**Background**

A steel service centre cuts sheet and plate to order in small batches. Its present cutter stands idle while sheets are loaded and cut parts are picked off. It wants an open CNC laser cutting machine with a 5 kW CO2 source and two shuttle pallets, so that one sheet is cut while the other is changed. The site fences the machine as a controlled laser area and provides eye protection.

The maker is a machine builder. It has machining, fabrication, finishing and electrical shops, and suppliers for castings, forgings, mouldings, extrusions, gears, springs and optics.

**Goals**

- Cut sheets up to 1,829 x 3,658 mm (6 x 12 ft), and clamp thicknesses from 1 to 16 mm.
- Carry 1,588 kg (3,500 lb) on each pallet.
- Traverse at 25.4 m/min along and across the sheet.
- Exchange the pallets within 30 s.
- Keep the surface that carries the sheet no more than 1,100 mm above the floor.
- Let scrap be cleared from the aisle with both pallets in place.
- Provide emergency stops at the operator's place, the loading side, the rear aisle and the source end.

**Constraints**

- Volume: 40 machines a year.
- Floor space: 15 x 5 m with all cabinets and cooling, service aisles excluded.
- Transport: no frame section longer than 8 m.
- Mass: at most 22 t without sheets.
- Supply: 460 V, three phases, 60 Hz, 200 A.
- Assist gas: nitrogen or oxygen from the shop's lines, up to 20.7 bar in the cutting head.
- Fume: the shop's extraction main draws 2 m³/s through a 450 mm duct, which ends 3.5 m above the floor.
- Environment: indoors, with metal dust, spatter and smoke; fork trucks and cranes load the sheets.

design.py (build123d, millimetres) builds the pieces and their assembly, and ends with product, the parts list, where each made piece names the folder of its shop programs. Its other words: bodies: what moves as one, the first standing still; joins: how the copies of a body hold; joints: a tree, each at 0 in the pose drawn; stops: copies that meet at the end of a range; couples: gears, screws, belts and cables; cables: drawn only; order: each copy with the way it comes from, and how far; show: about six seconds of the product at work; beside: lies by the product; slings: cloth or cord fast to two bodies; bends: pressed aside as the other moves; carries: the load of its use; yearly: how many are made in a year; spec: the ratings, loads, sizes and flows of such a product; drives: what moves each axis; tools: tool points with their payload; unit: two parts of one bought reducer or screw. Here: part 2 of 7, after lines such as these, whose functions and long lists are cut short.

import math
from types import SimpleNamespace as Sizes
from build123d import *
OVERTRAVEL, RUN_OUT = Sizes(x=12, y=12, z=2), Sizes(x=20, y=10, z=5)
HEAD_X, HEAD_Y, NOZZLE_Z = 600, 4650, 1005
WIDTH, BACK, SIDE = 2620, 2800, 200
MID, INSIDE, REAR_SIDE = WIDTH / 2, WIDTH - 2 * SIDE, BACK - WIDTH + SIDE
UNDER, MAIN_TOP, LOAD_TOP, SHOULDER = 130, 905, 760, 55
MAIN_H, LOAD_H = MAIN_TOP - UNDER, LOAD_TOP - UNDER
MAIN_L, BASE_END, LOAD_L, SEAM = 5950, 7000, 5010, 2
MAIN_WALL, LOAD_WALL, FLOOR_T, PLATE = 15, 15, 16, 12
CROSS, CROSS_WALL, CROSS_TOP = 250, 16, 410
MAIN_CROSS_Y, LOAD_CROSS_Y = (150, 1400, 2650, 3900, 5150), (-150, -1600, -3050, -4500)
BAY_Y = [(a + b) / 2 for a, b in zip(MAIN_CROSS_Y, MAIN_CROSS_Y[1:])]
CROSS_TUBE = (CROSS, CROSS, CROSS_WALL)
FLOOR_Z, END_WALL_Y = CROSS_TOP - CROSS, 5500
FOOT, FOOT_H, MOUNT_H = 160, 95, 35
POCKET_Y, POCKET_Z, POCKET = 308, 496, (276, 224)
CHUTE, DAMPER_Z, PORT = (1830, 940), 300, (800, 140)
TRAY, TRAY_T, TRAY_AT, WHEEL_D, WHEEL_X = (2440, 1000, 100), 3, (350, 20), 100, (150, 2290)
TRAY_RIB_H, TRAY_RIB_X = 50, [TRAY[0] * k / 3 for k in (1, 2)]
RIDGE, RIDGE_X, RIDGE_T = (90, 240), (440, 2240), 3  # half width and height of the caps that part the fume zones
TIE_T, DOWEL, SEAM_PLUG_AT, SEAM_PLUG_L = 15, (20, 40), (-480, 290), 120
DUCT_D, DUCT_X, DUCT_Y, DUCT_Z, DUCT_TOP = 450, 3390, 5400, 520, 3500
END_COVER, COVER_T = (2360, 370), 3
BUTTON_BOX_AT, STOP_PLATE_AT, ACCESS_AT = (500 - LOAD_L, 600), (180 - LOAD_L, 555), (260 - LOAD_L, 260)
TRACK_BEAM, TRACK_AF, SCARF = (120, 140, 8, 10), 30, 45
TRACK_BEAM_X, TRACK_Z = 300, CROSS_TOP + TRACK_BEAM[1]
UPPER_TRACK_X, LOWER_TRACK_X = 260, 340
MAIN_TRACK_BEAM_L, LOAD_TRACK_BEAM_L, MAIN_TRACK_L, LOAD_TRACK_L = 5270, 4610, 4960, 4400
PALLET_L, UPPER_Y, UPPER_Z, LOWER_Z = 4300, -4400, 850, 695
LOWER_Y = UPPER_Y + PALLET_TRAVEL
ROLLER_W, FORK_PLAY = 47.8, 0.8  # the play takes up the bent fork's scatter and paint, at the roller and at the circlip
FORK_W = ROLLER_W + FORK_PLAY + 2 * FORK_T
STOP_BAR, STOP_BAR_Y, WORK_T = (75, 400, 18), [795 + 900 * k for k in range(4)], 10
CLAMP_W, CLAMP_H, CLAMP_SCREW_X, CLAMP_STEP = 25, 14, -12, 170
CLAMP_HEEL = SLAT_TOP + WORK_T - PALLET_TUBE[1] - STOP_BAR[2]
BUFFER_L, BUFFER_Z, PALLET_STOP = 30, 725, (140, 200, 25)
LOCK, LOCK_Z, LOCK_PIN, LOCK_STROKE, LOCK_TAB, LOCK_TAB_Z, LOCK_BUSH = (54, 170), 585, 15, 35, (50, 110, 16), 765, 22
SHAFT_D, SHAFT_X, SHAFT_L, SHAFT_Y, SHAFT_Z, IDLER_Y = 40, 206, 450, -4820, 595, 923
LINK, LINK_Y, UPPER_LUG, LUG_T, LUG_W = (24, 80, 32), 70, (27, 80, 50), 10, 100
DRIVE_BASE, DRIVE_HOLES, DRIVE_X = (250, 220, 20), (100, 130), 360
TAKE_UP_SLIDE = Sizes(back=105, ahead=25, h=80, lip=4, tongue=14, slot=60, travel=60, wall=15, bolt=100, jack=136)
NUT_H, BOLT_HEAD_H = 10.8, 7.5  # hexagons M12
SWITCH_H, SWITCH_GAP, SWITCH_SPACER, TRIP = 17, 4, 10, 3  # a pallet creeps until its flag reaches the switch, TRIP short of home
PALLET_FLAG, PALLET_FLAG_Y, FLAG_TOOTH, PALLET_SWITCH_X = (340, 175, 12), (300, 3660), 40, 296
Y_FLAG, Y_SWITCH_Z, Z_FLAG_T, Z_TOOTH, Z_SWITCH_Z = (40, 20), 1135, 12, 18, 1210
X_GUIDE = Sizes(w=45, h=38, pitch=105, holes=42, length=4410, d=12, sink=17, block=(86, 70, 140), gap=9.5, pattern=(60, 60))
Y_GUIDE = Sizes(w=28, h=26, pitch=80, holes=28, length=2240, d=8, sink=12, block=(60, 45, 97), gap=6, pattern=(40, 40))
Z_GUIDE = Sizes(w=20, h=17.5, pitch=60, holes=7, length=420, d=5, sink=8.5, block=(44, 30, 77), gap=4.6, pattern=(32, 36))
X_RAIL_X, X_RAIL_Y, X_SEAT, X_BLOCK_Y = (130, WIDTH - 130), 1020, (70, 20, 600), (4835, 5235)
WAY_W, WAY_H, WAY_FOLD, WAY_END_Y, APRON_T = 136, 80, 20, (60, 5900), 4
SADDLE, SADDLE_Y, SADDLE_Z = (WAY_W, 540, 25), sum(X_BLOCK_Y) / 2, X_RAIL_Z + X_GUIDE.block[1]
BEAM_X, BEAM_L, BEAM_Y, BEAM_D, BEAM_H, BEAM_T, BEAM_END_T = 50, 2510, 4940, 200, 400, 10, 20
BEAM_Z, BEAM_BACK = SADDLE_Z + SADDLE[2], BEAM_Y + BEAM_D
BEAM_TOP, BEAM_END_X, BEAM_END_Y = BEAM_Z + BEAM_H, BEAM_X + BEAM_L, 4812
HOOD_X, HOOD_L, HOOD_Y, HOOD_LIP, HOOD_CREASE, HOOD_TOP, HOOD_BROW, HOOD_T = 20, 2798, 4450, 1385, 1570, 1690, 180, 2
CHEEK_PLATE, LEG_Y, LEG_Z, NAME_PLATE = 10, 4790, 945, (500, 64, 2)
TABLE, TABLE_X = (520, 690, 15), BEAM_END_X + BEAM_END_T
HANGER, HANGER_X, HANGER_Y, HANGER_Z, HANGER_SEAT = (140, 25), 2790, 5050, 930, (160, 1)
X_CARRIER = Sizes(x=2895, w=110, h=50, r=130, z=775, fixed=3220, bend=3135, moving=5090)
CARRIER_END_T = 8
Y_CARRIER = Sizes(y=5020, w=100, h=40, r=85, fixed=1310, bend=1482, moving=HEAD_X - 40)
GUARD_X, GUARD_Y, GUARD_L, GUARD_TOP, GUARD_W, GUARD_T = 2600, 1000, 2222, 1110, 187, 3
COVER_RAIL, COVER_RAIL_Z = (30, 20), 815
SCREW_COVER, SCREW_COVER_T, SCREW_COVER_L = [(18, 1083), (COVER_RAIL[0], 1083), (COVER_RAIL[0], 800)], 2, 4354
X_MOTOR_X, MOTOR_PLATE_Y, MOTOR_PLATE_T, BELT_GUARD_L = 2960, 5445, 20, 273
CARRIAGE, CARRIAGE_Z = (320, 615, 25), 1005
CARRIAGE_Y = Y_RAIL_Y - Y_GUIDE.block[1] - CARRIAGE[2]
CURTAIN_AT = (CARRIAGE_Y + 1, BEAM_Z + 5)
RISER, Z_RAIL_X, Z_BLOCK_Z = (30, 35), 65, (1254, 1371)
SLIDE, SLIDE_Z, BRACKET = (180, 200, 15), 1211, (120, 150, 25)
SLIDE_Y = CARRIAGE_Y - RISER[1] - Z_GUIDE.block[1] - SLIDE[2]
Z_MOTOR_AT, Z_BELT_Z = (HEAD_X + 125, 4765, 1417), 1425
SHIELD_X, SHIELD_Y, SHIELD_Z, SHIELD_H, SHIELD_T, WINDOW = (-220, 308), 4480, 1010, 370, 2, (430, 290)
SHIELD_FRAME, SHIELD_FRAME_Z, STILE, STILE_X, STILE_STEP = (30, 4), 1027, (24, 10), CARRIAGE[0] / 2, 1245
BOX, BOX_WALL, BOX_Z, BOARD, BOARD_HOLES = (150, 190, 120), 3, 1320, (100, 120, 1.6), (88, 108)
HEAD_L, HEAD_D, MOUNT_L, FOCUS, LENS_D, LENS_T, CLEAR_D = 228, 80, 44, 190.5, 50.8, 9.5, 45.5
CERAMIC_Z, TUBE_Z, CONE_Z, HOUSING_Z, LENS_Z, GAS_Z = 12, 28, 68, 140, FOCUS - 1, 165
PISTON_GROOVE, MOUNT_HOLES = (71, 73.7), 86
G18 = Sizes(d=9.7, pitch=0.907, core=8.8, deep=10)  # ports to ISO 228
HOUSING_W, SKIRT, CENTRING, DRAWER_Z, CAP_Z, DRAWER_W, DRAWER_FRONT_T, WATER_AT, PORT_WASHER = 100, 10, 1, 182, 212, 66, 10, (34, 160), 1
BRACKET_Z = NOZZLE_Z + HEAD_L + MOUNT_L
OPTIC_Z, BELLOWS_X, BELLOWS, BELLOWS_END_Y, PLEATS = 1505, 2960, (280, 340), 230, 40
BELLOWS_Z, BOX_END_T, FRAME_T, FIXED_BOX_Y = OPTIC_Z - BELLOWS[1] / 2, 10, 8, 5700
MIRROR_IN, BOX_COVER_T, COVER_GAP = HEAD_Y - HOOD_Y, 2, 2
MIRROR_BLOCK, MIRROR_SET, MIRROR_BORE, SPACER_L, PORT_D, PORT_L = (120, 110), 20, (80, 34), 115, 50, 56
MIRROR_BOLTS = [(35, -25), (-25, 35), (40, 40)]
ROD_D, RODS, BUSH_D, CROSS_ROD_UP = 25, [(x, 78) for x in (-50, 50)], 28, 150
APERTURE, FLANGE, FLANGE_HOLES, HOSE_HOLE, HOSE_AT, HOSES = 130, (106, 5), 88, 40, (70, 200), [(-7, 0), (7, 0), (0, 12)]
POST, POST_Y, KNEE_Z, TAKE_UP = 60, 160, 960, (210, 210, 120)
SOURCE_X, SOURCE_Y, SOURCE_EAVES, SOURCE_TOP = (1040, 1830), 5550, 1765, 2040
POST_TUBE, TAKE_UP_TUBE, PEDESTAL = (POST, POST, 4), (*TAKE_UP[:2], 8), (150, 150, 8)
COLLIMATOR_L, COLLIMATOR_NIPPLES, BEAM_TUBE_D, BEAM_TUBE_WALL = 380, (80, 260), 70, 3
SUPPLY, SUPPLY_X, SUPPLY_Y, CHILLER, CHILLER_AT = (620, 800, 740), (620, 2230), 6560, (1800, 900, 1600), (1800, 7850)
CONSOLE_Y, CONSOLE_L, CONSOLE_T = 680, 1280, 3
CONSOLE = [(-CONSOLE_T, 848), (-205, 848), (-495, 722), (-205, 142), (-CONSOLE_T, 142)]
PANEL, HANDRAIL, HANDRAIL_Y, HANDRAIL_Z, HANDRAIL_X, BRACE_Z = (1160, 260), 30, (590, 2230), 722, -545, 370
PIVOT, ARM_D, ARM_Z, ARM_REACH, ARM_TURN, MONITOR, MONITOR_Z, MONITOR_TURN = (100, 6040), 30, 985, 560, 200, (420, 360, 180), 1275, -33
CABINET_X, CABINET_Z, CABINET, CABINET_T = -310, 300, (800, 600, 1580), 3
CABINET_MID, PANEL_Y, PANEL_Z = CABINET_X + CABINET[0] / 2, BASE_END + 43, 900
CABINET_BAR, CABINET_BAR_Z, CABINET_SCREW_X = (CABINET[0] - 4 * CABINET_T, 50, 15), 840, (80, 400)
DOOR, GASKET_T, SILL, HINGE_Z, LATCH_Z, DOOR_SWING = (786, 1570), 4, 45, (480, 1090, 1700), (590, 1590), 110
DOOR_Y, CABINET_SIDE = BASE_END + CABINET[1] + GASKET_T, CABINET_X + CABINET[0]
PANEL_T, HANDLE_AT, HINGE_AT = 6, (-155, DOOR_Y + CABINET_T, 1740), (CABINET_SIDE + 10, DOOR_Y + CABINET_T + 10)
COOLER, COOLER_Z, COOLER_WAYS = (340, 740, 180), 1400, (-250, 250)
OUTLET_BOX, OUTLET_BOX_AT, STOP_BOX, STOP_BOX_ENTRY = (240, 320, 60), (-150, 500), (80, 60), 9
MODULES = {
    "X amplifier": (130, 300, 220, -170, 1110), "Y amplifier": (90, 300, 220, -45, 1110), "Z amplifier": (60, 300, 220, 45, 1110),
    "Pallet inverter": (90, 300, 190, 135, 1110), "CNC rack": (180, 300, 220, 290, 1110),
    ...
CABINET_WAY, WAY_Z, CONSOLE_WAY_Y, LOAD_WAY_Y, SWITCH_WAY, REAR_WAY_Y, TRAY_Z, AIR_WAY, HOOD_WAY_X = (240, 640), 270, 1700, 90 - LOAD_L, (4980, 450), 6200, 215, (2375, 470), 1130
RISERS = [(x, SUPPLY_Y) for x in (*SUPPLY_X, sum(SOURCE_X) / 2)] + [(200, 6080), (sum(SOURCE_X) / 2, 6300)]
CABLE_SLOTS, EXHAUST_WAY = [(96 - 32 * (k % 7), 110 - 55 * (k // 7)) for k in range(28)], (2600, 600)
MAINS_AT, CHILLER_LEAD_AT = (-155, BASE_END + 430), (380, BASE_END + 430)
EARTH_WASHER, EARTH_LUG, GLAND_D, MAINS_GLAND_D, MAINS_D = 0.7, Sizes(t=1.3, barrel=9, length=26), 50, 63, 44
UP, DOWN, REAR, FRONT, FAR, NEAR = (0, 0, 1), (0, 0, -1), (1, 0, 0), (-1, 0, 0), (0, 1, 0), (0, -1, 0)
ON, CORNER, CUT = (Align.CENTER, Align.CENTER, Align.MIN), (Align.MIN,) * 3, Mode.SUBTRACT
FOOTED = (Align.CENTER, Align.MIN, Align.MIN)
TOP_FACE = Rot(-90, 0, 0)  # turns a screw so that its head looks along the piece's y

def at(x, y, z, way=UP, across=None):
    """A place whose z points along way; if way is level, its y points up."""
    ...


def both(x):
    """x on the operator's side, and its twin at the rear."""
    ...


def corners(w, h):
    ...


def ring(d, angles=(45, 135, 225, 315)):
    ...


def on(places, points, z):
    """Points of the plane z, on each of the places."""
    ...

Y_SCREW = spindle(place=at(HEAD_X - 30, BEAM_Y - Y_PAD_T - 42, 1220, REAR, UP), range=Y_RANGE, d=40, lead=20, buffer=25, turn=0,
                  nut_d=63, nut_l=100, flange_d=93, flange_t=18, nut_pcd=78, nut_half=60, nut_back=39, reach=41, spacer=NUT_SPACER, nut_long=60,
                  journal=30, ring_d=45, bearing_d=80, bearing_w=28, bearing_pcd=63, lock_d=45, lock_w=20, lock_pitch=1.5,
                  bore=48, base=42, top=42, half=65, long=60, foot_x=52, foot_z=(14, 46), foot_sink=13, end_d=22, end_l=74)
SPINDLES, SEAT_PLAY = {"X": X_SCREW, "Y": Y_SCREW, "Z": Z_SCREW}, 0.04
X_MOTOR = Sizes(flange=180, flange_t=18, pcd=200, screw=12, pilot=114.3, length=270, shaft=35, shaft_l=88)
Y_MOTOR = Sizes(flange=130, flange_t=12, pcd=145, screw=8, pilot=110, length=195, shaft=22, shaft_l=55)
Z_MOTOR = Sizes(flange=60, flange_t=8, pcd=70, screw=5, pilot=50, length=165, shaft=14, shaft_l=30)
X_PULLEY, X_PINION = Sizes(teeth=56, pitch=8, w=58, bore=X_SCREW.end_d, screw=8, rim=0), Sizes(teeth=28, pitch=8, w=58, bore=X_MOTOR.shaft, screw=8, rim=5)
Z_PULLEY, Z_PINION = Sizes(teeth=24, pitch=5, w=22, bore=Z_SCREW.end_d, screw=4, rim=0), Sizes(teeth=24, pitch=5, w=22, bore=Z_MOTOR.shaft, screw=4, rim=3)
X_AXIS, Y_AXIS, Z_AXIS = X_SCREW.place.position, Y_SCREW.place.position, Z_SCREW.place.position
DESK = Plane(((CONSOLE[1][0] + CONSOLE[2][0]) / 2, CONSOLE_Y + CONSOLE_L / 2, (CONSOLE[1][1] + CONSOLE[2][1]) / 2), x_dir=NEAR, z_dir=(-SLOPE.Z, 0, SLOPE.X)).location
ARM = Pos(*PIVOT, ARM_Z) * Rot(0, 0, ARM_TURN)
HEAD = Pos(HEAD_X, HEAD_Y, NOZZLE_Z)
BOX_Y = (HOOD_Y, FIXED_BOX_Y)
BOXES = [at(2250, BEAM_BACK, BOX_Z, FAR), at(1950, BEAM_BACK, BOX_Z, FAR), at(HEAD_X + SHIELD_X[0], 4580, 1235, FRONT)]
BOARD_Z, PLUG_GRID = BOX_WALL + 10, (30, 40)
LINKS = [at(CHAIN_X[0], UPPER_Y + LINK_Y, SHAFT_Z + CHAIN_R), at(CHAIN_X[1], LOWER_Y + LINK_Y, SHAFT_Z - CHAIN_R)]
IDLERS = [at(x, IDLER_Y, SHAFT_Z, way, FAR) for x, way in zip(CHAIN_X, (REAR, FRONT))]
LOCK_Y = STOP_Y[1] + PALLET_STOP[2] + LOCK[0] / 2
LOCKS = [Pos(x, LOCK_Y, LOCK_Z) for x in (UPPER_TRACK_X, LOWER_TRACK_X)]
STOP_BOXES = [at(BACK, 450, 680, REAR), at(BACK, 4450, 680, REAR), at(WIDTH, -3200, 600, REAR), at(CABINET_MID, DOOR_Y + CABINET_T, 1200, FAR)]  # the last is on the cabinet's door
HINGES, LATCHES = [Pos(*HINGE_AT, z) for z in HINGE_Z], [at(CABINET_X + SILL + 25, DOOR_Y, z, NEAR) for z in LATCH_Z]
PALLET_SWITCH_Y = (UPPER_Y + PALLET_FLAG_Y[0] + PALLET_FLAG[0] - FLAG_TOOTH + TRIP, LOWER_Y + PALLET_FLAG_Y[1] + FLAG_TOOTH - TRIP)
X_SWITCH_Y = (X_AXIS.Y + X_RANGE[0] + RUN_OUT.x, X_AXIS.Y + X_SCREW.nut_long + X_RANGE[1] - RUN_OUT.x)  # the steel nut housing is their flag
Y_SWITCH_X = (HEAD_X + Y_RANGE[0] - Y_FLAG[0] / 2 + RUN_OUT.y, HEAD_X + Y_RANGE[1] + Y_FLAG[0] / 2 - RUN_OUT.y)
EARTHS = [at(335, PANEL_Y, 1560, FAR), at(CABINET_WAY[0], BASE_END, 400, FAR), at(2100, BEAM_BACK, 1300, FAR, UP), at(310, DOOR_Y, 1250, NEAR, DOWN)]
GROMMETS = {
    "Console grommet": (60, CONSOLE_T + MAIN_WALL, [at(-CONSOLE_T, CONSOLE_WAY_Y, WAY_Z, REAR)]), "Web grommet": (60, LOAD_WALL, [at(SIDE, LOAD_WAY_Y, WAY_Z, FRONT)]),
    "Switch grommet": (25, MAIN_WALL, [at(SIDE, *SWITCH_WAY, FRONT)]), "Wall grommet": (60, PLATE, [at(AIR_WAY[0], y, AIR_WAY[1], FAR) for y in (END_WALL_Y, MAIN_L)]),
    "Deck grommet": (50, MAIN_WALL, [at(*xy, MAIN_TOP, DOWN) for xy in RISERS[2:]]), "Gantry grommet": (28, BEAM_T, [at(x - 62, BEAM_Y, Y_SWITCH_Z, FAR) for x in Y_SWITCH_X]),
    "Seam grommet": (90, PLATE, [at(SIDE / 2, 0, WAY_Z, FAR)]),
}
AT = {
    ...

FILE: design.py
    # console, pendant and cabinet
    "Console back": [at(0, CONSOLE_Y + CONSOLE_L / 2, CONSOLE[-1][1], FRONT)], "Console shell": [at(0, CONSOLE_Y + CONSOLE_L, 0, NEAR)],
    "Console side": [at(0, y, 0, NEAR) for y in (CONSOLE_Y, CONSOLE_Y + CONSOLE_L + CONSOLE_T)],
    "Operator panel": [DESK], "Panel screen": [DESK * Pos(60, 0, 6)], "Stop button": [DESK * Pos(-500, -60, 6), at(-4, *STOP_PLATE_AT, FRONT) * Pos(0, 0, -24), *on(STOP_BOXES, [(0, 0)], STOP_BOX[1])],
    "Handrail": [at(HANDRAIL_X, HANDRAIL_Y[0] - HANDRAIL / 2, HANDRAIL_Z, FAR)], "Handrail arm": [at(-6, y, HANDRAIL_Z, FRONT) for y in HANDRAIL_Y],
    "Handrail foot": [at(-3, y, 290) for y in HANDRAIL_Y], "Handrail brace": [at(-6, y + 3, BRACE_Z, NEAR) for y in HANDRAIL_Y],
    "Handrail plug": [at(HANDRAIL_X, y + side * HANDRAIL / 2, HANDRAIL_Z, way) for y, side, way in zip(HANDRAIL_Y, (-1, 1), (NEAR, FAR))],
    "Arm pivot": [ARM * Pos(0, 0, MAIN_TOP - ARM_Z)], "Pendant arm": [ARM],
    "Pendant monitor": [Pos((ARM * Pos(ARM_REACH, 0, MONITOR_Z - ARM_Z)).position) * Rot(0, 0, MONITOR_TURN)],
    "Cabinet shell": [Pos(CABINET_X, BASE_END, CABINET_Z)], "Cabinet bar": [at(CABINET_MID, BASE_END + CABINET_T, CABINET_BAR_Z, FAR)],
    "Cabinet floor": [Pos(CABINET_MID, BASE_END + CABINET[1] / 2, CABINET_Z)], "Cabinet roof": [Pos(CABINET_MID, BASE_END + CABINET[1] / 2, CABINET_Z + CABINET[2] - CABINET_T)],
    "Cabinet door": [at(CABINET_MID, DOOR_Y, CABINET_Z + CABINET[2] / 2, FAR)], "Door gasket": [at(CABINET_MID, DOOR_Y - GASKET_T, CABINET_Z + CABINET[2] / 2, FAR)],
    "Cabinet sill": [at(CABINET_MID, BASE_END + CABINET[1] - CABINET_T, z, FAR) for z in (CABINET_Z, CABINET_Z + CABINET[2] - SILL)],
    "Door stiffener": [Pos(CABINET_MID + x, DOOR_Y - HANDRAIL / 2, CABINET_Z + 2 * SILL) for x in (-270, 270)],
    "Frame leaf": HINGES, "Door leaf": HINGES, "Door latch": LATCHES, "Latch cam": LATCHES,
    "Cabinet cooler": [at(CABINET_SIDE, BASE_END + CABINET[1] / 2, COOLER_Z, REAR)], "Entry plate": [at(CABINET_WAY[0], BASE_END + CABINET_T, CABINET_WAY[1], FAR)],
    "Outlet box": [at(OUTLET_BOX_AT[0], BASE_END, OUTLET_BOX_AT[1], NEAR)], "Mounting panel": [Pos(CABINET_MID, PANEL_Y, PANEL_Z)],
    "Earth washer": EARTHS, "Earth lug": on(EARTHS, [(0, 0)], EARTH_WASHER), "Disconnect handle": [at(*HANDLE_AT, FAR)],
    "Cabinet gland": [at(*CHILLER_LEAD_AT, CABINET_Z, DOWN)], "Gland nut": [Pos(*CHILLER_LEAD_AT, CABINET_Z + CABINET_T)],
    "Mains gland": [at(*MAINS_AT, CABINET_Z, DOWN)], "Mains gland nut": [Pos(*MAINS_AT, CABINET_Z + CABINET_T)],
    **{name: places for name, (_, _, places) in GROMMETS.items()},
    **{name: [at(x + (w + 10) * k, PANEL_Y, z, FAR) for k in range(1 + (name in ("Contactor", "Laser contactor")))] for name, (w, _, _, x, z) in MODULES.items()},
    # switches: two for the pallets and for each of X and Y, one for Z
    "Limit switch": [at(PALLET_SWITCH_X, y, TRACK_Z, UP, FAR) for y in PALLET_SWITCH_Y] + [at(X_AXIS.X, y, MAIN_TOP + SWITCH_SPACER) for y in X_SWITCH_Y]
    + [at(x, BEAM_Y, Y_SWITCH_Z, NEAR) for x in Y_SWITCH_X] + [at(HEAD_X - (SLIDE[0] + Z_FLAG_T) / 2, CARRIAGE_Y, Z_SWITCH_Z, NEAR, UP)],
    "Switch spacer": [at(X_AXIS.X, y, MAIN_TOP) for y in X_SWITCH_Y], "Y flag": [at(HEAD_X, CARRIAGE_Y + CARRIAGE[2], Y_SWITCH_Z, FAR)],
    "Z flag": [at(HEAD_X - SLIDE[0] / 2, SLIDE_Y, Z_SWITCH_Z - OVERTRAVEL.z - Z_TOOTH, FRONT)],
    # bellows
    "Front way bellows": [at(x, WAY_END_Y[0], MAIN_TOP + 1, FAR) for x in X_RAIL_X],
    "Rear way bellows": [at(x, SADDLE_Y + SADDLE[1] / 2 + APRON_T, MAIN_TOP + 1, FAR) for x in X_RAIL_X],
    "Bellows frame": [at(BELLOWS_X, y, OPTIC_Z, FAR) for y in (BELLOWS_END_Y, HOOD_Y - FRAME_T, BEAM_BACK, FIXED_BOX_Y - FRAME_T)],
    "X beam bellows": [at(BELLOWS_X, BELLOWS_END_Y + FRAME_T, OPTIC_Z, FAR)], "Source beam bellows": [at(BELLOWS_X, BEAM_BACK + FRAME_T, OPTIC_Z, FAR)],
    "Short curtain bellows": [Pos(BEAM_X, *CURTAIN_AT)], "Long curtain bellows": [Pos(HEAD_X + CARRIAGE[0] / 2, *CURTAIN_AT)],
    "Y beam bellows": [at(HEAD_X + MIRROR_BLOCK[0] / 2 + FLANGE[1], HEAD_Y, OPTIC_Z, REAR)], "Z beam bellows": [Pos(HEAD_X, HEAD_Y, BRACKET_Z + BRACKET[2] + FLANGE[1])],
}
AT["Axle clip"] = on(AT["Roller axle"], [(0, 0)], FORK_W + FORK_PLAY + 0.05)
AT["Wheel nut"] = [p * at(0, 0, -TRAY_T, DOWN) for p in AT["Tray wheel"]]
AT["Seam dowel"] = on(AT["Tie plate"], [(0, y) for y in (MAIN_CROSS_Y[0], LOAD_CROSS_Y[0])], TIE_T)
AT["Lock bush"] = on(AT["Lock tab"], [(0, LOCK_Y - LOWER_Y - PALLET_L)], 0)
AT["Monitor screen"] = [AT["Pendant monitor"][0] * at(-50, -MONITOR[2] / 2, 240, NEAR)]
for axis, s in SPINDLES.items():
    AT |= {f"{axis} ball screw": [s.place], f"{axis} ball nut": [s.nut_place], f"{axis} nut housing": [s.nut_place], f"{axis} bearing housing": s.ends,
           f"{axis} buffer": [e * Pos(0, 0, -s.buffer) for e in s.ends], f"{axis} bearing": [e * Pos(0, 0, s.seat) for e in s.ends],
           f"{axis} bearing ring": [e * Pos(0, 0, s.seat) for e in s.ends], f"{axis} locknut": [e * Pos(0, 0, s.seat + s.bearing_w) for e in s.ends]}

# ---------------------------------------------------------------- screws

CAP, BUTTON, PAN, SET = "ISO4762", "ISO7380", "ISO7045", "ISO4026"
PITCH = {3: 0.5, 4: 0.7, 5: 0.8, 6: 1, 8: 1.25, 10: 1.5, 12: 1.75, 14: 2, 16: 2, 24: 3}
CLEARANCE = {3: 3.4, 4: 4.5, 5: 5.5, 6: 6.6, 8: 9, 10: 11, 12: 13.5, 14: 16, 16: 17.5}
COUNTERBORE = {4: 8.5, 5: 9.5, 6: 11.5, 8: 14.5, 10: 17.5, 12: 19.5}
CLINCH = {4: (5.4, 7.9, 2), 5: (6.4, 8.7, 2), 6: (8.7, 11, 4)}  # self-clinching nuts: shank, body, height
SCREWS, CLINCHES = {}, {}


def screws(name, standard, d, length, grip, places, sink=0):
    """A set of like screws. grip: from under the head to where the thread takes hold; sink: the depth of the counterbore."""
    SCREWS[name], AT[name] = Sizes(standard=standard, d=d, length=length, grip=grip, sink=sink), places


def clinches(name, screw, wall, which=slice(None)):
    """Self-clinching nuts behind a sheet that is too thin to tap."""
    s = SCREWS[screw]
    CLINCHES[name], AT[name] = Sizes(d=s.d, wall=wall), [p * at(0, 0, -s.grip - wall, DOWN) for p in AT[screw][which]]


def rail_holes(axis, g):
    first = (g.length - g.pitch * (g.holes - 1)) / 2
    return [p * Pos(0, g.h - g.sink, first + k * g.pitch) * TOP_FACE for p in AT[f"{axis} rail"] for k in range(g.holes)]


def block_holes(axis, g, grip):
    return [p * Pos(x, g.block[1] + grip, z) * TOP_FACE for p in AT[f"{axis} block"] for x, z in corners(*g.pattern)]


def ears(name, h):
    return on(AT[name], [(0, -h / 2 - 10), (0, h / 2 + 10)], 3)


def pulley_r(p):
    return p.teeth * p.pitch / math.pi / 2 - 0.7


# Screws on the gantry, carriage, head, pallets and drives go in with medium threadlocker.
screws("Tie screw", CAP, 16, 35, TIE_T, on(AT["Tie plate"], corners(200, 300), TIE_T))
screws("Seam plug screw", BUTTON, 6, 12, 3, on(AT["Seam plug"], corners(220, 140), 3))
screws("Stop box screw", CAP, 5, 12, 3, ears("Stop box", STOP_BOX[0]))
screws("Lock screw", CAP, 6, 70, LOCK[0], [p * at(x, LOCK[0] / 2, z, FAR) for p in LOCKS for x in (-18, 18) for z in (95, 150)])
screws("Damper screw", CAP, 8, 20, 6, on(AT["Damper"], corners(PORT[0] + 60, 170), 6))
screws("Duct screw", CAP, 8, 20, 6, on(AT["Fume duct"], ring(500, (0, 180, 240, 300)), 6))
screws("End cover screw", BUTTON, 6, 12, COVER_T, [at(x, -LOAD_L - COVER_T, z, NEAR) for x in both(160) for z in (220, 440, 660)])
screws("Button box screw", CAP, 4, 12, 3, on(AT["Button box"], [(-50, 0), (50, 0)], 3))
screws("Stop station screw", BUTTON, 5, 12, 4, on(AT["Stop station"], corners(170, 110), 4))
screws("Access screw", BUTTON, 5, 12, COVER_T, on(AT["Access plate"], corners(330, 150), COVER_T))
screws("Drive base screw", CAP, 16, 40, DRIVE_BASE[2], on(AT["Drive base"], corners(*DRIVE_HOLES), DRIVE_BASE[2]))
screws("Flange bearing screw", CAP, 14, 30, 16, on(AT["Flange bearing"], corners(102, 102), 16))
screws("Insert screw", SET, 8, 8, 0, [AT["Flange bearing insert"][0] * Rot(0, 0, a) * at(SHAFT_D / 2 + 8, 0, 43, REAR) for a in (60, 180)])
screws("Gear motor screw", CAP, 12, 30, 16, on(AT["Gear motor"], [(x, y) for x in (-125, 125) for y in (-200, 60)], 16))
screws("Output screw", SET, 8, 10, 0, [AT["Gear motor output"][0] * at(SHAFT_D / 2 + 10, 0, 176, REAR)])
screws("Idler screw", CAP, 12, 40, 28, on(AT["Idler hub"], [(0, 0)], -2), sink=13)
screws("Upper anchor screw", CAP, 10, 65, UPPER_LUG[2], on(LINKS[:1], [(0, -22), (0, 22)], LINK[2] + UPPER_LUG[2]))
screws("Lower anchor screw", CAP, 10, 25, LUG_T, on(LINKS[1:], [(0, -22), (0, 22)], LINK[2] + LUG_T))
screws("Stop bar screw", CAP, 8, 30, STOP_BAR[2], [p * Pos(10, STOP_BAR[2] / 2, z) * TOP_FACE for p in AT["Stop bar"] for z in (70, 150, 250, 330)])
screws("Clamp screw", BUTTON, 8, 35, CLAMP_H + CLAMP_HEEL, [p * Pos(CLAMP_SCREW_X, CLAMP_H, CLAMP_W / 2) * TOP_FACE for p in AT["Sheet clamp"]])
screws("X rail screw", CAP, 12, 35, X_GUIDE.h - X_GUIDE.sink, rail_holes("X", X_GUIDE), X_GUIDE.sink)
screws("Y rail screw", CAP, 8, 25, Y_GUIDE.h - Y_GUIDE.sink, rail_holes("Y", Y_GUIDE), Y_GUIDE.sink)
screws("Z rail screw", CAP, 5, 55, Z_GUIDE.h - Z_GUIDE.sink + RISER[1], rail_holes("Z", Z_GUIDE), Z_GUIDE.sink)
screws("X block screw", CAP, 10, 30, 14, block_holes("X", X_GUIDE, 14), sink=11)
screws("Y block screw", CAP, 8, 25, 16, block_holes("Y", Y_GUIDE, 16), sink=9)
screws("Z block screw", CAP, 5, 20, SLIDE[2], block_holes("Z", Z_GUIDE, SLIDE[2]))
for axis, foot, bearing, nut, tie in (("X", (12, 150), (8, 50), (12, 40), (12, 45, HANGER[1] - HANGER_SEAT[1], 0)), ("Y", (8, 80), (6, 40), (8, 30), (8, 30, 16, 9)), ("Z", (5, 60), (6, 35), (6, 20), (5, 25, 15, 0))):
    s, large = SPINDLES[axis], axis != "Z"
    flange = [half + a for half in (0, 180) for a in ((-45, -15, 15, 45) if large else (-45, 0, 45))]  # DIN 69051-5
    screws(f"{axis} housing screw", CAP, *foot, s.base + s.top - s.foot_sink, [e * Pos(x, s.top - s.foot_sink, z) * TOP_FACE for e in s.ends for x, z in s.feet], s.foot_sink)
    screws(f"{axis} bearing screw", CAP, *bearing, s.bearing_w, on(s.ends, ring(s.bearing_pcd, range(90, 450, 60 if large else 120)), s.seat + s.bearing_w))
    screws(f"{axis} nut screw", CAP, *nut, s.flange_t, on([s.nut_place * Rot(0, 180, 0)], ring(s.nut_pcd, flange), s.flange_t))
    screws(f"{axis} drive screw", CAP, *tie[:2], tie[2] + s.spacer, [s.nut_place * Pos(x, s.reach + s.spacer + tie[2], s.nut_long / 2 + z) * TOP_FACE for x, z in corners(2 * (s.nut_half - tie[0] - 2), s.nut_long / 2)], tie[3])
for axis, m, length in (("X", X_MOTOR, 55), ("Y", Y_MOTOR, 25), ("Z", Z_MOTOR, 16)):
    screws(f"{axis} motor screw", CAP, m.screw, length, m.flange_t, on([AT[f"{axis} motor"][0] * Rot(0, 180, 0)], ring(m.pcd), m.flange_t))
AT["X motor nut"] = on(AT["X motor"], ring(X_MOTOR.pcd), MOTOR_PLATE_T)
for name, p in (("X pulley", X_PULLEY), ("X pinion", X_PINION), ("Z pulley", Z_PULLEY), ("Z pinion", Z_PINION)):
    screws(f"{name} screw", SET, p.screw, p.screw + 2, 0, [AT[name][0] * at(-p.bore / 2 - p.screw - 2, 0, p.w / 2, FRONT)])
screws("Coupling screw", SET, 6, 10, 0, [AT["Y coupling"][0] * at(d / 2 + 10, 0, z, REAR) for d, z in ((Y_SCREW.end_d, 12), (Y_MOTOR.shaft, 58))])
screws("Guard screw", BUTTON, 6, 12, GUARD_T, [p * Pos(-23, GUARD_T, z) * TOP_FACE for p in AT["Screw guard"] for z in (60, 760, GUARD_L - 760, GUARD_L - 60)])
screws("Belt guard screw", BUTTON, 6, 12, 2, [at(x, MOTOR_PLATE_Y - 2, GUARD_TOP + 22, NEAR) for x in (2820, 3020)])
screws("Cover screw", BUTTON, 6, 12, SCREW_COVER_T, [at(BACK + COVER_RAIL[0] + SCREW_COVER_T, GUARD_Y + SCREW_COVER_L * (k + 0.5) / 8, COVER_RAIL_Z, REAR) for k in range(8)])
screws("Tray screw", CAP, 8, 16, 4, [p * at(4, -45, z, REAR) for p in AT["Carrier tray"] for z in (100, 780, 1470, 2150)])
screws("X carrier screw", BUTTON, 6, 12, 4, [Pos(X_CARRIER.x + x, X_CARRIER.fixed + 25, X_CARRIER.z + 4) for x in (-47, 47)])
screws("Y carrier screw", BUTTON, 6, 12, 4, [Pos(Y_CARRIER.fixed - 25, Y_CARRIER.y + y, BEAM_TOP + 4) for y in (-42, 42)])
screws("X carrier end screw", BUTTON, 6, 20, 12, on(AT["X carrier end"], [(-30, 0), (30, 0)], CARRIER_END_T + 12))
screws("Y carrier end screw", BUTTON, 6, 12, 4, on(AT["Y carrier end"], [(-28, 0), (28, 0)], CARRIER_END_T + 4))
screws("Carrier arm screw", CAP, 6, 16, 4, [AT["Y carrier arm"][0] * at(4, -50, z, REAR) for z in (18, 62)])
screws("Cheek screw", BUTTON, 8, 25, CHEEK_PLATE, [at(HOOD_X, y, z, FRONT) for y in (4870, 5090) for z in (1070, 1370)])
screws("Hood screw", BUTTON, 5, 12, HOOD_T, [p for x in (HOOD_X + CHEEK_PLATE / 2, HOOD_X + HOOD_L - CHEEK_PLATE / 2) for p in (at(x, HOOD_Y, 1480, NEAR), Pos(x, 4720, HOOD_TOP), Pos(x, 5060, HOOD_TOP))])
screws("Box screw", CAP, 4, 8, BOX_WALL, on(BOXES, [(0, -75), (0, 75)], BOX_WALL))
screws("Board screw", PAN, 3, 8, BOARD[2], on(BOXES, corners(*BOARD_HOLES), BOARD_Z + BOARD[2]))
screws("Lid screw", PAN, 4, 16, 8, on(AT["Box lid"], corners(BOX[0] - 16, BOX[1] - 16), 8))
screws("Gas valve screw", CAP, 6, 12, 3, ears("Gas valve", 120))
screws("Regulator screw", CAP, 6, 12, 3, ears("Gas regulator", 220))
screws("Bracket screw", CAP, 6, 25, 8, [at(HEAD_X + x, SLIDE_Y + 8, BRACKET_Z + BRACKET[2] / 2, FAR) for x in (-32, 0, 32)], sink=7)
screws("Z bracket screw", CAP, 5, 16, 5, [at(Z_MOTOR_AT[0] + x, CARRIAGE_Y - 5, Z_MOTOR_AT[2] + 48, NEAR) for x in (-18, 18)])
screws("Shield screw", CAP, 6, 25, STILE[1], [at(HEAD_X + side * (STILE_X - STILE[0] / 2), CARRIAGE_Y - STILE[1], z, NEAR) for side in (-1, 1) for z in (1065, 1145, 1225)])
screws("Window screw", BUTTON, 4, 8, 4, on(AT["Window"], corners(WINDOW[0] + 24, WINDOW[1] + 24), 4))
screws("Mount screw", CAP, 5, 35, BRACKET[2], on([HEAD], ring(MOUNT_HOLES), HEAD_L + MOUNT_L + BRACKET[2]))
screws("Cone screw", CAP, 4, 20, SKIRT + 0.8, on(AT["Cone washer"], [(0, 0)], 0.8))
screws("Centring screw", SET, 5, 10, 0, [HEAD * Rot(0, 0, a) * at(HEAD_D / 2 + 10, 0, HOUSING_Z - SKIRT / 2, REAR) for a in range(0, 360, 90)])
screws("Cap screw", CAP, 5, 20, HEAD_L - CAP_Z - 6, on([HEAD], corners(82, 24), HEAD_L - 6), sink=6)
screws("Front screw", CAP, 5, 20, DRAWER_FRONT_T, on(AT["Drawer front"], [(-22, 0), (22, 0)], DRAWER_FRONT_T))
screws("Drawer screw", CAP, 5, 20, DRAWER_FRONT_T, on(AT["Drawer front"], [(-41, 0), (41, 0)], DRAWER_FRONT_T))
screws("Flange screw", CAP, 5, 12, FLANGE[1], on(AT["Bellows flange"], corners(FLANGE_HOLES, FLANGE_HOLES), FLANGE[1]))
screws("Take-up lid screw", BUTTON, 4, 12, 5, on(AT["Take-up lid"], ring(TAKE_UP[0] - TAKE_UP_TUBE[2], range(0, 360, 90)), 5))
screws("Mirror screw", CAP, 5, 25, 15, on(AT["Mirror"], corners(88, 88), 15))
screws("Table mirror bolt", CAP, 8, 140, TABLE[2] + SPACER_L, [p * Pos(x, y, -TABLE[2]) * Rot(180, 0, 0) for p in AT["Mirror spacer"][:2] for x, y in MIRROR_BOLTS])
screws("Carriage mirror bolt", CAP, 8, 150, CARRIAGE[2] + SPACER_L, [AT["Mirror spacer"][2] * Pos(x, y, -CARRIAGE[2]) * Rot(180, 0, 0) for x, y in MIRROR_BOLTS])
screws("Mirror box screw", BUTTON, 5, 12, BOX_COVER_T, [Pos(BELLOWS_X + x, y + end, OPTIC_Z + BELLOWS[1] / 2) for y in BOX_Y for end in (5, TABLE[1] - 5) for x in (-115, 115)])
screws("Bellows screw", CAP, 5, 16, BOX_END_T, on([at(BELLOWS_X, y, OPTIC_Z, way) for y, way in zip((BELLOWS_END_Y, HOOD_Y, BEAM_BACK, FIXED_BOX_Y), (NEAR, FAR) * 2)],
                                                  [(-122, 0), (122, 0), (0, 152)], BOX_END_T))
screws("Cross rod screw", BUTTON, 8, 25, CHEEK_PLATE, [AT["Cross rod"][0] * at(0, 0, -CHEEK_PLATE, DOWN)])
screws("Rod screw", CAP, 10, 25, BOX_END_T, on([at(BELLOWS_X, BELLOWS_END_Y, OPTIC_Z, NEAR), at(BELLOWS_X, FIXED_BOX_Y, OPTIC_Z, FAR)], RODS, BOX_END_T))
screws("Post screw", CAP, 12, 25, PLATE, on(AT["Post flange"], [(x, y) for x in (-60, 60) for y in (-70, 45)], PLATE))
screws("Source screw", CAP, 12, 35, 20, [Pos(x, y, MAIN_TOP + 20) for x in (SOURCE_X[0] - 35, SOURCE_X[1] + 35) for y in (SOURCE_Y + 120, BASE_END - 120)])
screws("Supply screw", CAP, 10, 20, 6, on(AT["Source supply"], corners(SUPPLY[0] - 120, SUPPLY[1] + 30), 6))
screws("Collimator screw", CAP, 8, 25, 12, on(AT["Collimator"], ring(170), 12))
screws("Beam tube screw", SET, 6, 10, 0, [AT["Collimator"][0] * Pos(0, BEAM_TUBE_D / 2 + 10, COLLIMATOR_L - 20) * TOP_FACE])
screws("Console screw", BUTTON, 8, 16, CONSOLE_T, on(AT["Console back"], [(x, y) for x in (-CONSOLE_L / 2 - 22, CONSOLE_L / 2 + 22) for y in (50, 350, 650)], CONSOLE_T))
screws("Panel screw", BUTTON, 5, 12, 6, on([DESK], [(x, y) for x in (-560, 0, 560) for y in (-119, 119)], 6))
screws("Handrail screw", BUTTON, 8, 20, 6, [at(-6, y, z, FRONT) for y in HANDRAIL_Y for z in (315, 775)])
screws("Pivot screw", CAP, 8, 70, 60, on(AT["Arm pivot"], corners(56, 56), 60), sink=50)
screws("Arm bolt", CAP, 10, 60, 45, [ARM * Pos(0, 0, 30)])
screws("Arm screw", SET, 8, 16, 0, [AT["Pendant monitor"][0] * at(0, ARM_D / 2 + 16, -25, FAR)])
screws("Cabinet screw", CAP, 12, 16, CABINET_T, [at(x, BASE_END + CABINET_T, z, FAR) for x in CABINET_SCREW_X for z in (360, 600)])
screws("Cabinet bar screw", CAP, 12, 30, CABINET_T + CABINET_BAR[2], [at(x, BASE_END + CABINET_T + CABINET_BAR[2], CABINET_BAR_Z, FAR) for x in CABINET_SCREW_X])
screws("Latch screw", BUTTON, 5, 8, CABINET_T, on([p * Rot(0, 180, 0) for p in LATCHES], [(0, -27), (0, 27)], CABINET_T))
screws("Cooler screw", BUTTON, 6, 12, 3, on(AT["Cabinet cooler"], [(x, y) for x in (-185, 185) for y in (-350, 0, 350)], 3))
screws("Entry screw", CAP, 5, 25, 10 + CABINET_T, on(AT["Entry plate"], corners(270, 320), 10))
screws("Outlet box screw", BUTTON, 5, 12, 3, on(AT["Outlet box"], corners(OUTLET_BOX[0] - 40, OUTLET_BOX[1] + 20), 3))
screws("Handle screw", BUTTON, 5, 12, CABINET_T, on([AT["Disconnect handle"][0] * Rot(0, 180, 0)], [(-22, 0), (22, 0)], CABINET_T))
screws("Module screw", PAN, 5, 10, 3, [p for name, m in MODULES.items() for p in ears(name, m[1])])
screws("Earth screw", CAP, 6, 10, EARTH_WASHER + EARTH_LUG.t, on(AT["Earth lug"], [(0, 0)], EARTH_LUG.t))
SWITCH_HOLES = [(-14, 0), (14, 0)]
screws("Switch screw", CAP, 4, 20, 12, on(AT["Limit switch"][:2] + AT["Limit switch"][4:], SWITCH_HOLES, 12))
screws("X switch screw", CAP, 4, 30, 12 + SWITCH_SPACER, on(AT["Limit switch"][2:4], SWITCH_HOLES, 12))
screws("Y flag screw", CAP, 6, 30, CARRIAGE[2] - 7, [at(HEAD_X + x, CARRIAGE_Y + 7, Y_SWITCH_Z, NEAR) for x in (-11, 11)], sink=7)
screws("Z flag screw", CAP, 5, 25, Z_FLAG_T, on(AT["Z flag"], [(-SLIDE[2] / 2, z) for z in (100, 123)], Z_FLAG_T))
clinches("Carrier nut", "X carrier screw", 4)
clinches("Window nut", "Window screw", SHIELD_T)
clinches("Box nut", "Box screw", SHIELD_T, slice(4, None))
clinches("Panel nut", "Panel screw", CONSOLE_T)
clinches("Cooler nut", "Cooler screw", CABINET_T)
clinches("Outlet box nut", "Outlet box screw", CABINET_T)
clinches("Earth nut", "Earth screw", CABINET_T, slice(3, None))
clinches("Stop box nut", "Stop box screw", CABINET_T, slice(6, None))

# Sets of one and the same standard part stand once in the parts list, under the name of the first
SAME_PART = {
    "Cover screw": ["End cover screw", "Guard screw", "Belt guard screw", "Seam plug screw", "Cooler screw", "X carrier screw", "Y carrier screw", "Y carrier end screw"],
    "Panel screw": ["Stop station screw", "Access screw", "Hood screw", "Mirror box screw", "Outlet box screw", "Handle screw"],
    "Cap screw": ["Front screw", "Drawer screw", "Z block screw"], "Mirror screw": ["Z drive screw", "Z flag screw", "Entry screw"],
    "Flange screw": ["Stop box screw"], "Bellows screw": ["Z motor screw", "Z bracket screw"], "Gas valve screw": ["Regulator screw"], "Damper screw": ["Duct screw"],
    "Carrier nut": ["Cooler nut", "Earth nut"], "Panel nut": ["Outlet box nut", "Stop box nut"], "Window nut": ["Box nut"], "Wheel nut": ["Take-up nut"],
    "Gear motor screw": ["Cabinet bar screw"], "Y motor screw": ["Collimator screw"],
}
LISTED_AS = {name: part for part, names in SAME_PART.items() for name in names}


def sets_of(part):
    return [part, *SAME_PART.get(part, ())]


# ---------------------------------------------------------------- features


def block(x0, x1, y0, y1, z0, z1, mode=Mode.ADD):
    with Locations((x0, y0, z0)):
        Box(x1 - x0, y1 - y0, z1 - z0, align=CORNER, mode=mode)


def peg(d, z0, z1, mode=Mode.ADD, points=((0, 0),)):
    with Locations(*[(x, y, z0) for x, y in points]):
        Cylinder(d / 2, z1 - z0, align=ON, mode=mode)


def seen_from(piece, places, copy=0):
    """Places in the machine, in the coordinates of the piece."""
    home = AT[piece][copy].inverse()
    return Locations(*[home * p for p in places])


def clear(piece, *sets):
    """Clearance holes and counterbores for the screws that pass through the piece."""
    for name in sets:
        s = SCREWS[name]
        with seen_from(piece, AT[name]):
            peg(CLEARANCE[s.d], -s.grip, 0, CUT)
            if s.sink:
                peg(COUNTERBORE[s.d], 0, s.sink, CUT)


def thread_end(s):
    return s.length + (0.5 if s.standard == SET else 2 * PITCH[s.d])


def tap(piece, *sets, wall=0, copy=0):
    """Tapped holes for the screws that go into the piece: blind, or through a wall of that thickness."""
    for name in sets:
        s = SCREWS[name]
        with seen_from(piece, AT[name], copy):
            if s.standard == SET:
                peg(s.d, -s.length - 3, 60, CUT)
            elif wall:
                peg(s.d, -s.grip - wall, -s.grip, CUT)
            else:
                peg(s.d, -thread_end(s), -s.grip, CUT)
                peg(round(s.d - PITCH[s.d], 1), -thread_end(s) - 2 * PITCH[s.d], -s.grip, CUT)


def clinch(piece, *sets):
    """Drilled holes for self-clinching nuts."""
    for name in sets:
        with seen_from(piece, AT[name]):
            peg(CLINCH[CLINCHES[name].d][0], -CLINCHES[name].wall, 0, CUT)


def window(piece, place, w, h, depth, r=8):
    """An opening with round corners, cut down from the place."""
    with BuildSketch(Plane(AT[piece][0].inverse() * place)) as s:
        RectangleRounded(w, h, r)
    extrude(s.sketch, -depth, mode=CUT)


def port(piece, place, d, depth):
    """A round way for cables or air, cut down from the place"""
    with seen_from(piece, [place]):
        peg(d, -depth, 0, CUT)


def grommet_holes(piece, name):
    d, wall, places = GROMMETS[name]
    with seen_from(piece, places):
        peg(d, 0, wall, CUT)


def gas_port(piece, place, depth):
    """A G1/8 port on a flat face, and the passage behind it"""
    port(piece, place, G18.d, G18.deep)
    port(piece, place, G18.core, depth)


def outline(points, radii=()):
    """A polygon; radii: (number of the corner, radius)."""
    with BuildSketch() as s:
        Polygon(*points, align=None)
        for k, r in radii:
            fillet(s.vertices().sort_by_distance((*points[k], 0))[0], r)
    return s.sketch

def folded(points, t, r):
    """The section of a bent sheet: its thickness lies left of the line through the points; r is the inner radius."""
    line = [Vector(p) for p in points]
    ways = [(b - a).normalized() for a, b in zip(line, line[1:])]
    left = [Vector(-w.Y, w.X) for w in ways]
    other = [p + (a + b) * (t / (1 + a.dot(b))) for p, a, b in zip(line, left[:1] + left, left + left[-1:])]
    radii = []
    for k, (a, b) in enumerate(zip(ways, ways[1:]), 1):
        outer_first = a.cross(b).Z > 0
        radii += [(k, r + t * outer_first), (2 * len(line) - 1 - k, r + t * (not outer_first))]
    return outline([(p.X, p.Y) for p in line + other[::-1]], radii)


def tube_section(w, h, wall, r=None):
    r = r or 2 * wall
    with BuildSketch() as s:
        RectangleRounded(w, h, r)
        RectangleRounded(w - 2 * wall, h - 2 * wall, r - wall, mode=CUT)
    return s.sketch


def turned(profile, mode=Mode.ADD):
    """Revolves a profile of (diameter, z) about z."""
    with BuildSketch(Plane.XZ) as s:
        add(outline([(d / 2, z) for d, z in profile]))
    revolve(s.sketch, Axis.Z, mode=mode)


def bar(section, length):
    with BuildPart() as p:
        extrude(section, length, dir=UP)
    return p.part


# ---------------------------------------------------------------- main frame


def shell_section(w, h, t):
    """The outer wall and top of a side beam, with its round shoulder."""
    return folded([(w, h), (0, h), (0, 0)], t, SHOULDER - t)


def web_section(w, h, t):
    """The bottom and inner wall of a side beam"""
    return folded([(t, 0), (w, 0), (w, h - t)], t, 2 * t)


def cap_section(w, h):
    return outline([(0, 0), (w, 0), (w, h), (0, h)], [(3, SHOULDER)])


def rib(w, h, t):
    """A diaphragm inside a side beam, open for air and cables"""
    with BuildPart() as p:
        with BuildSketch() as s:
            Rectangle(w - 2 * t, h - 2 * t)
            chamfer(s.vertices(), 42)
            SlotOverall(h - 2 * t - 120, w - 2 * t - 80, rotation=90, mode=CUT)
        extrude(amount=PLATE)
    return p.part


def make_front_shell():
    with BuildPart() as p:
        extrude(shell_section(SIDE, MAIN_H, MAIN_WALL), MAIN_L - PLATE)
        window("Front shell", at(0, POCKET_Y, POCKET_Z, FRONT), *POCKET, MAIN_WALL)
        grommet_holes("Front shell", "Console grommet")
        tap("Front shell", "Console screw", "Handrail screw", wall=MAIN_WALL)
    return p.part


def take_up_slot(piece, idler):
    """The way for an idler's slide; the jack bolt stands on its near end"""
    s = TAKE_UP_SLIDE
    with seen_from(piece, [idler]):
        block(-s.jack, s.ahead + s.travel, -s.slot / 2, s.slot / 2, -2 * s.wall, -s.wall, CUT)


def make_front_web():
    s = TAKE_UP_SLIDE
    with BuildPart() as p:
        extrude(web_section(SIDE, MAIN_H, MAIN_WALL), MAIN_L - PLATE)
        grommet_holes("Front web", "Switch grommet")
        take_up_slot("Front web", IDLERS[0])
        with seen_from("Front web", [IDLERS[0] * Pos(s.ahead + s.travel, 0, -s.wall)]):
            block(0, s.back + s.ahead + 5, -s.h / 2 - 2, s.h / 2 + 2, -MAIN_WALL, 0, CUT)  # lets the clamp plate into the beam
    return p.part


def make_rear_shell():
    """The rear beam is also the fume plenum."""
    with BuildPart() as p:
        extrude(shell_section(REAR_SIDE, MAIN_H, MAIN_WALL), MAIN_L - PLATE)
        with seen_from("Rear shell", AT["Fume duct"]):
            peg(DUCT_D - 10, -MAIN_WALL, 0, CUT)
        tap("Rear shell", "Duct screw", "Guard screw", "Tray screw", "Post screw", "Regulator screw", "X switch screw", "Cover screw", "Stop box screw", wall=MAIN_WALL)
    return p.part


def make_rear_web():
    with BuildPart() as p:
        extrude(web_section(REAR_SIDE, MAIN_H, MAIN_WALL), MAIN_L - PLATE)
        for place in AT["Damper"]:
            window("Rear web", place, *PORT, MAIN_WALL, 20)  # suction ports
        tap("Rear web", "Damper screw", wall=MAIN_WALL)
    return p.part


def make_front_cap():
    with BuildPart() as p:
        extrude(cap_section(SIDE, MAIN_H), PLATE)
        grommet_holes("Front cap", "Seam grommet")
    return p.part


def make_rear_cap():
    return bar(cap_section(REAR_SIDE, MAIN_H), PLATE)


def make_front_rib():
    return rib(SIDE, MAIN_H, MAIN_WALL)


def make_rear_rib():
    return rib(REAR_SIDE, MAIN_H, MAIN_WALL)


def make_pocket_liner():
    """The black pocket for the remote handset, behind the opening in the front beam."""
    h, deep = POCKET[1] / 2 + 15, 110
    with BuildPart() as p:
        with BuildSketch(Plane.YZ):
            add(folded([(h, 0), (h, deep), (-h, deep), (-h, 0)], 5, 5))
        extrude(amount=POCKET[0] / 2 + 110, both=True)
    return p.part


def make_cross_member():
    return bar(tube_section(*CROSS_TUBE), INSIDE)


def make_floor_plate():
    """Slugs and dross fall through an opening in each bay into the tray below"""
    with BuildPart() as p:
        Box(INSIDE - 20, END_WALL_Y, FLOOR_T, align=FOOTED)
        for y in BAY_Y:
            window("Floor plate", Pos(MID, y, FLOOR_Z), *CHUTE, FLOOR_T, 30)
    return p.part


def make_end_wall():
    with BuildPart() as p:
        Box(INSIDE, MAIN_TOP - MAIN_WALL - FLOOR_Z, PLATE, align=FOOTED)
        grommet_holes("End wall", "Wall grommet")
    return p.part


def make_deck_plate():
    with BuildPart() as p:
        Box(INSIDE, MAIN_L - END_WALL_Y, MAIN_WALL, align=FOOTED)
        tap("Deck plate", "Source screw", wall=MAIN_WALL)
    return p.part


def base_section():
    return outline([(0, 0), (BACK, 0), (BACK, MAIN_H), (0, MAIN_H)], [(2, SHOULDER), (3, SHOULDER)])


def make_base_wall():
    with BuildPart() as p:
        extrude(base_section(), PLATE)
        port("Base wall", at(SIDE / 2, MAIN_L, WAY_Z, NEAR), 120, PLATE)
        port("Base wall", at(EXHAUST_WAY[0], MAIN_L, EXHAUST_WAY[1], NEAR), 13, PLATE)  # the vacuum pump's exhaust goes into the fume plenum
        grommet_holes("Base wall", "Wall grommet")
    return p.part


def make_base_shell():
    with BuildPart() as p:
        extrude(folded([(BACK, 0), (BACK, MAIN_H), (0, MAIN_H), (0, 0)], MAIN_WALL, SHOULDER - MAIN_WALL), BASE_END - MAIN_L - 2 * PLATE)
        window("Base shell", at(BACK, REAR_WAY_Y, TRAY_Z + 20, REAR), 340, 90, MAIN_WALL, 20)  # cable way
        for x, y in RISERS:
            port("Base shell", Pos(x, y, MAIN_TOP), 50, MAIN_WALL)
        tap("Base shell", "Source screw", "Supply screw", "Pivot screw", wall=MAIN_WALL)
    return p.part


def make_base_end():
    with BuildPart() as p:
        extrude(base_section(), PLATE)
        window("Base end", at(CABINET_WAY[0], BASE_END, CABINET_WAY[1], FAR), 250, 300, PLATE, 20)  # cable way
        tap("Base end", "Cabinet screw", "Cabinet bar screw", "Entry screw", "Earth screw", wall=PLATE)
    return p.part


def make_foot():
    with BuildPart() as p:
        Box(FOOT, FOOT, FOOT_H, align=ON)
        peg(24, 0, FOOT_H, CUT)  # M24
    return p.part


def make_levelling_mount():
    with BuildPart() as p:
        turned([(0, 0), (140, 0), (140, 12), (60, 20), (24, 20), (24, MOUNT_H + 55), (0, MOUNT_H + 55)])
        with BuildSketch(Plane.XY.offset(20)):
            RegularPolygon(18, 6, major_radius=False)
        extrude(amount=12)
    return p.part


def track_beam(name, length):
    with BuildPart() as p:
        extrude(tube_section(*TRACK_BEAM), length)
        tap(name, "Switch screw", wall=TRACK_BEAM[2])
    return p.part


def track(length):
    """Hexagon bar: vee rollers run on its flanks, flat ones on its top. It is scarfed at the seam, so that a roller is on both tracks as it crosses"""
    with BuildPart() as p:
        with BuildSketch(Plane.XY.offset(-TRACK_AF)):
            RegularPolygon(TRACK_AF / 2, 6, major_radius=False)
        extrude(amount=length + TRACK_AF)
        split(bisect_by=Plane.XY.rotated((0, SCARF, 0)))
    return p.part


def make_main_track_beam():
    return track_beam("Main track beam", MAIN_TRACK_BEAM_L)


def make_main_track():
    return track(MAIN_TRACK_L)


def make_pallet_stop():
    with BuildPart() as p:
        Box(*PALLET_STOP, align=FOOTED)
        peg(10, 0, PALLET_STOP[2], CUT, [(x - TRACK_BEAM_X, BUFFER_Z - TRACK_Z) for x in (UPPER_TRACK_X, LOWER_TRACK_X)])
        tap("Pallet stop", "Lock screw", wall=PALLET_STOP[2], copy=2)
    return p.part


def make_lock_cylinder():
    """Shoots its pin into the pallet that stands in the cutting position"""
    with BuildPart() as p:
        Box(LOCK[0], LOCK[0], LOCK[1], align=ON)
        peg(32.1, 20, 40 + LOCK_STROKE, CUT)
        peg(LOCK_PIN, 20, LOCK[1], CUT)
        clear("Lock cylinder", "Lock screw")
    return p.part


def make_lock_pin():
    """Its taper draws the pallet home from 4 off"""
    d, tip = LOCK_PIN - 0.05, LOCK[1] + 5
    with BuildPart() as p:
        turned([(0, 20), (32, 20), (32, 40), (d, 40), (d, tip - 12), (d - 8, tip), (0, tip)])
    return p.part


def make_pallet_buffer():
    with BuildPart() as p:
        turned([(0, -16), (10, -16), (10, 0), (40, 0), (40, BUFFER_L - 6), (30, BUFFER_L), (0, BUFFER_L)])
    return p.part


def make_scrap_tray():
    """Stands on its own wheels under a bay"""
    length, w, h = TRAY
    with BuildPart() as p:
        with BuildSketch(Plane.YZ):
            add(folded([(-w / 2, h), (-w / 2, 0), (w / 2, 0), (w / 2, h)], TRAY_T, TRAY_T))
        extrude(amount=length)
        for place in AT["Tray wheel"][:4]:
            port("Scrap tray", place, CLEARANCE[12], TRAY_T)
    return p.part


def make_tray_end():
    _, w, h = TRAY
    with BuildPart() as p:
        with BuildSketch():
            add(outline([(-w / 2, 0), (w / 2, 0), (w / 2, h), (-w / 2, h)], [(0, 2 * TRAY_T), (1, 2 * TRAY_T)]))
            with Locations((0, h - 30)):
                SlotOverall(130, 30, mode=CUT)  # for a hand or a hook
        extrude(amount=TRAY_T)
    return p.part


def make_tray_rib():
    """Welded to the floor and both walls, it keeps a full tray's floor off the ground"""
    w = TRAY[1] / 2 - TRAY_T
    return bar(outline([(-w, 0), (w, 0), (w, TRAY_RIB_H), (-w, TRAY_RIB_H)], [(0, 2 * TRAY_T), (1, 2 * TRAY_T)]), TRAY_T)


def make_tray_wheel():
    """Wheel, bearing and stud are drawn as one"""
    with BuildPart() as p:
        turned([(0, -17), (12, -17), (12, 0), (24, 0), (24, 3), (WHEEL_D, 3), (WHEEL_D, 28), (0, 28)])
    return p.part


def make_hex_nut():
    """ISO 4032 M12"""
    with BuildPart() as p:
        hexagon(18, 0, NUT_H)
        peg(12, 0, NUT_H, CUT)
    return p.part


def make_tray_stop():
    with BuildPart() as p:
        block(-10, 0, -100, 100, 0, 74)
    return p.part


def make_ridge_cap():
    """Parts two fume zones up to the lower pallet, and sheds slugs into the bays"""
    return bar(folded([(-RIDGE[0], 0), (0, RIDGE[1]), (RIDGE[0], 0)], RIDGE_T, RIDGE_T), RIDGE_X[1] - RIDGE_X[0])


def make_seam_baffle():
    """Shuts the first fume zone off from the load frame"""
    with BuildPart() as p:
        Box(RIDGE_X[1] - RIDGE_X[0], RIDGE[1], RIDGE_T, align=FOOTED)
    return p.part


def make_damper():
    """A louvre damper for one suction zone, with its air cylinder; drawn open"""
    w, h = PORT
    with BuildPart() as p:
        Box(w + 90, h + 60, 6, align=ON)
        Box(w + 16, h + 12, 26, align=ON)
        with GridLocations(w / 5, h / 3, 5, 3):
            Box(w / 5 - 8, h / 3 - 2, 26, align=ON, mode=CUT)
        with Locations(at(-100, 0, 38, REAR)):
            peg(26, 0, 200)
        clear("Damper", "Damper screw")
    return p.part


def make_fume_duct():
    """Spiral duct with a bend and a flange; its seam is drawn as rings"""
    r, run, rise = DUCT_D / 2, DUCT_X - BACK, DUCT_TOP - DUCT_Z
    seams = [pt for k in range(1, int((rise - DUCT_D) / 130)) for pt in ((r, 130 * k - 7), (r + 4, 130 * k), (r, 130 * k + 7))]
    with BuildPart() as p:
        peg(DUCT_D + 80, 0, 6)
        peg(DUCT_D, 6, run - DUCT_D)
        peg(DUCT_D - 4, 0, run - DUCT_D, CUT)
        with BuildSketch(Plane.XY.offset(run - DUCT_D)):
            Circle(r)
            Circle(r - 2, mode=CUT)
        revolve(axis=Axis((0, DUCT_D, run - DUCT_D), FRONT), revolution_arc=90)
        with BuildSketch(Plane((0, DUCT_D, run), x_dir=REAR, z_dir=UP)):
            Polygon((r - 2, 0), (r, 0), *seams, (r, rise - DUCT_D), (r - 2, rise - DUCT_D), align=None)
        revolve(axis=Axis((0, 0, run), FAR))
        clear("Fume duct", "Duct screw")
    return p.part


def dowel_holes(piece, d):
    with seen_from(piece, AT["Seam dowel"]):
        peg(d, -TIE_T - CROSS_WALL, 0, CUT)


def make_tie_plate():
    """Reamed together with both frames once their tracks lie in line, so that they come together again the same after shipping"""
    with BuildPart() as p:
        Box(280, 380, TIE_T, align=ON)
        clear("Tie plate", "Tie screw")
        dowel_holes("Tie plate", DOWEL[0])
    return p.part
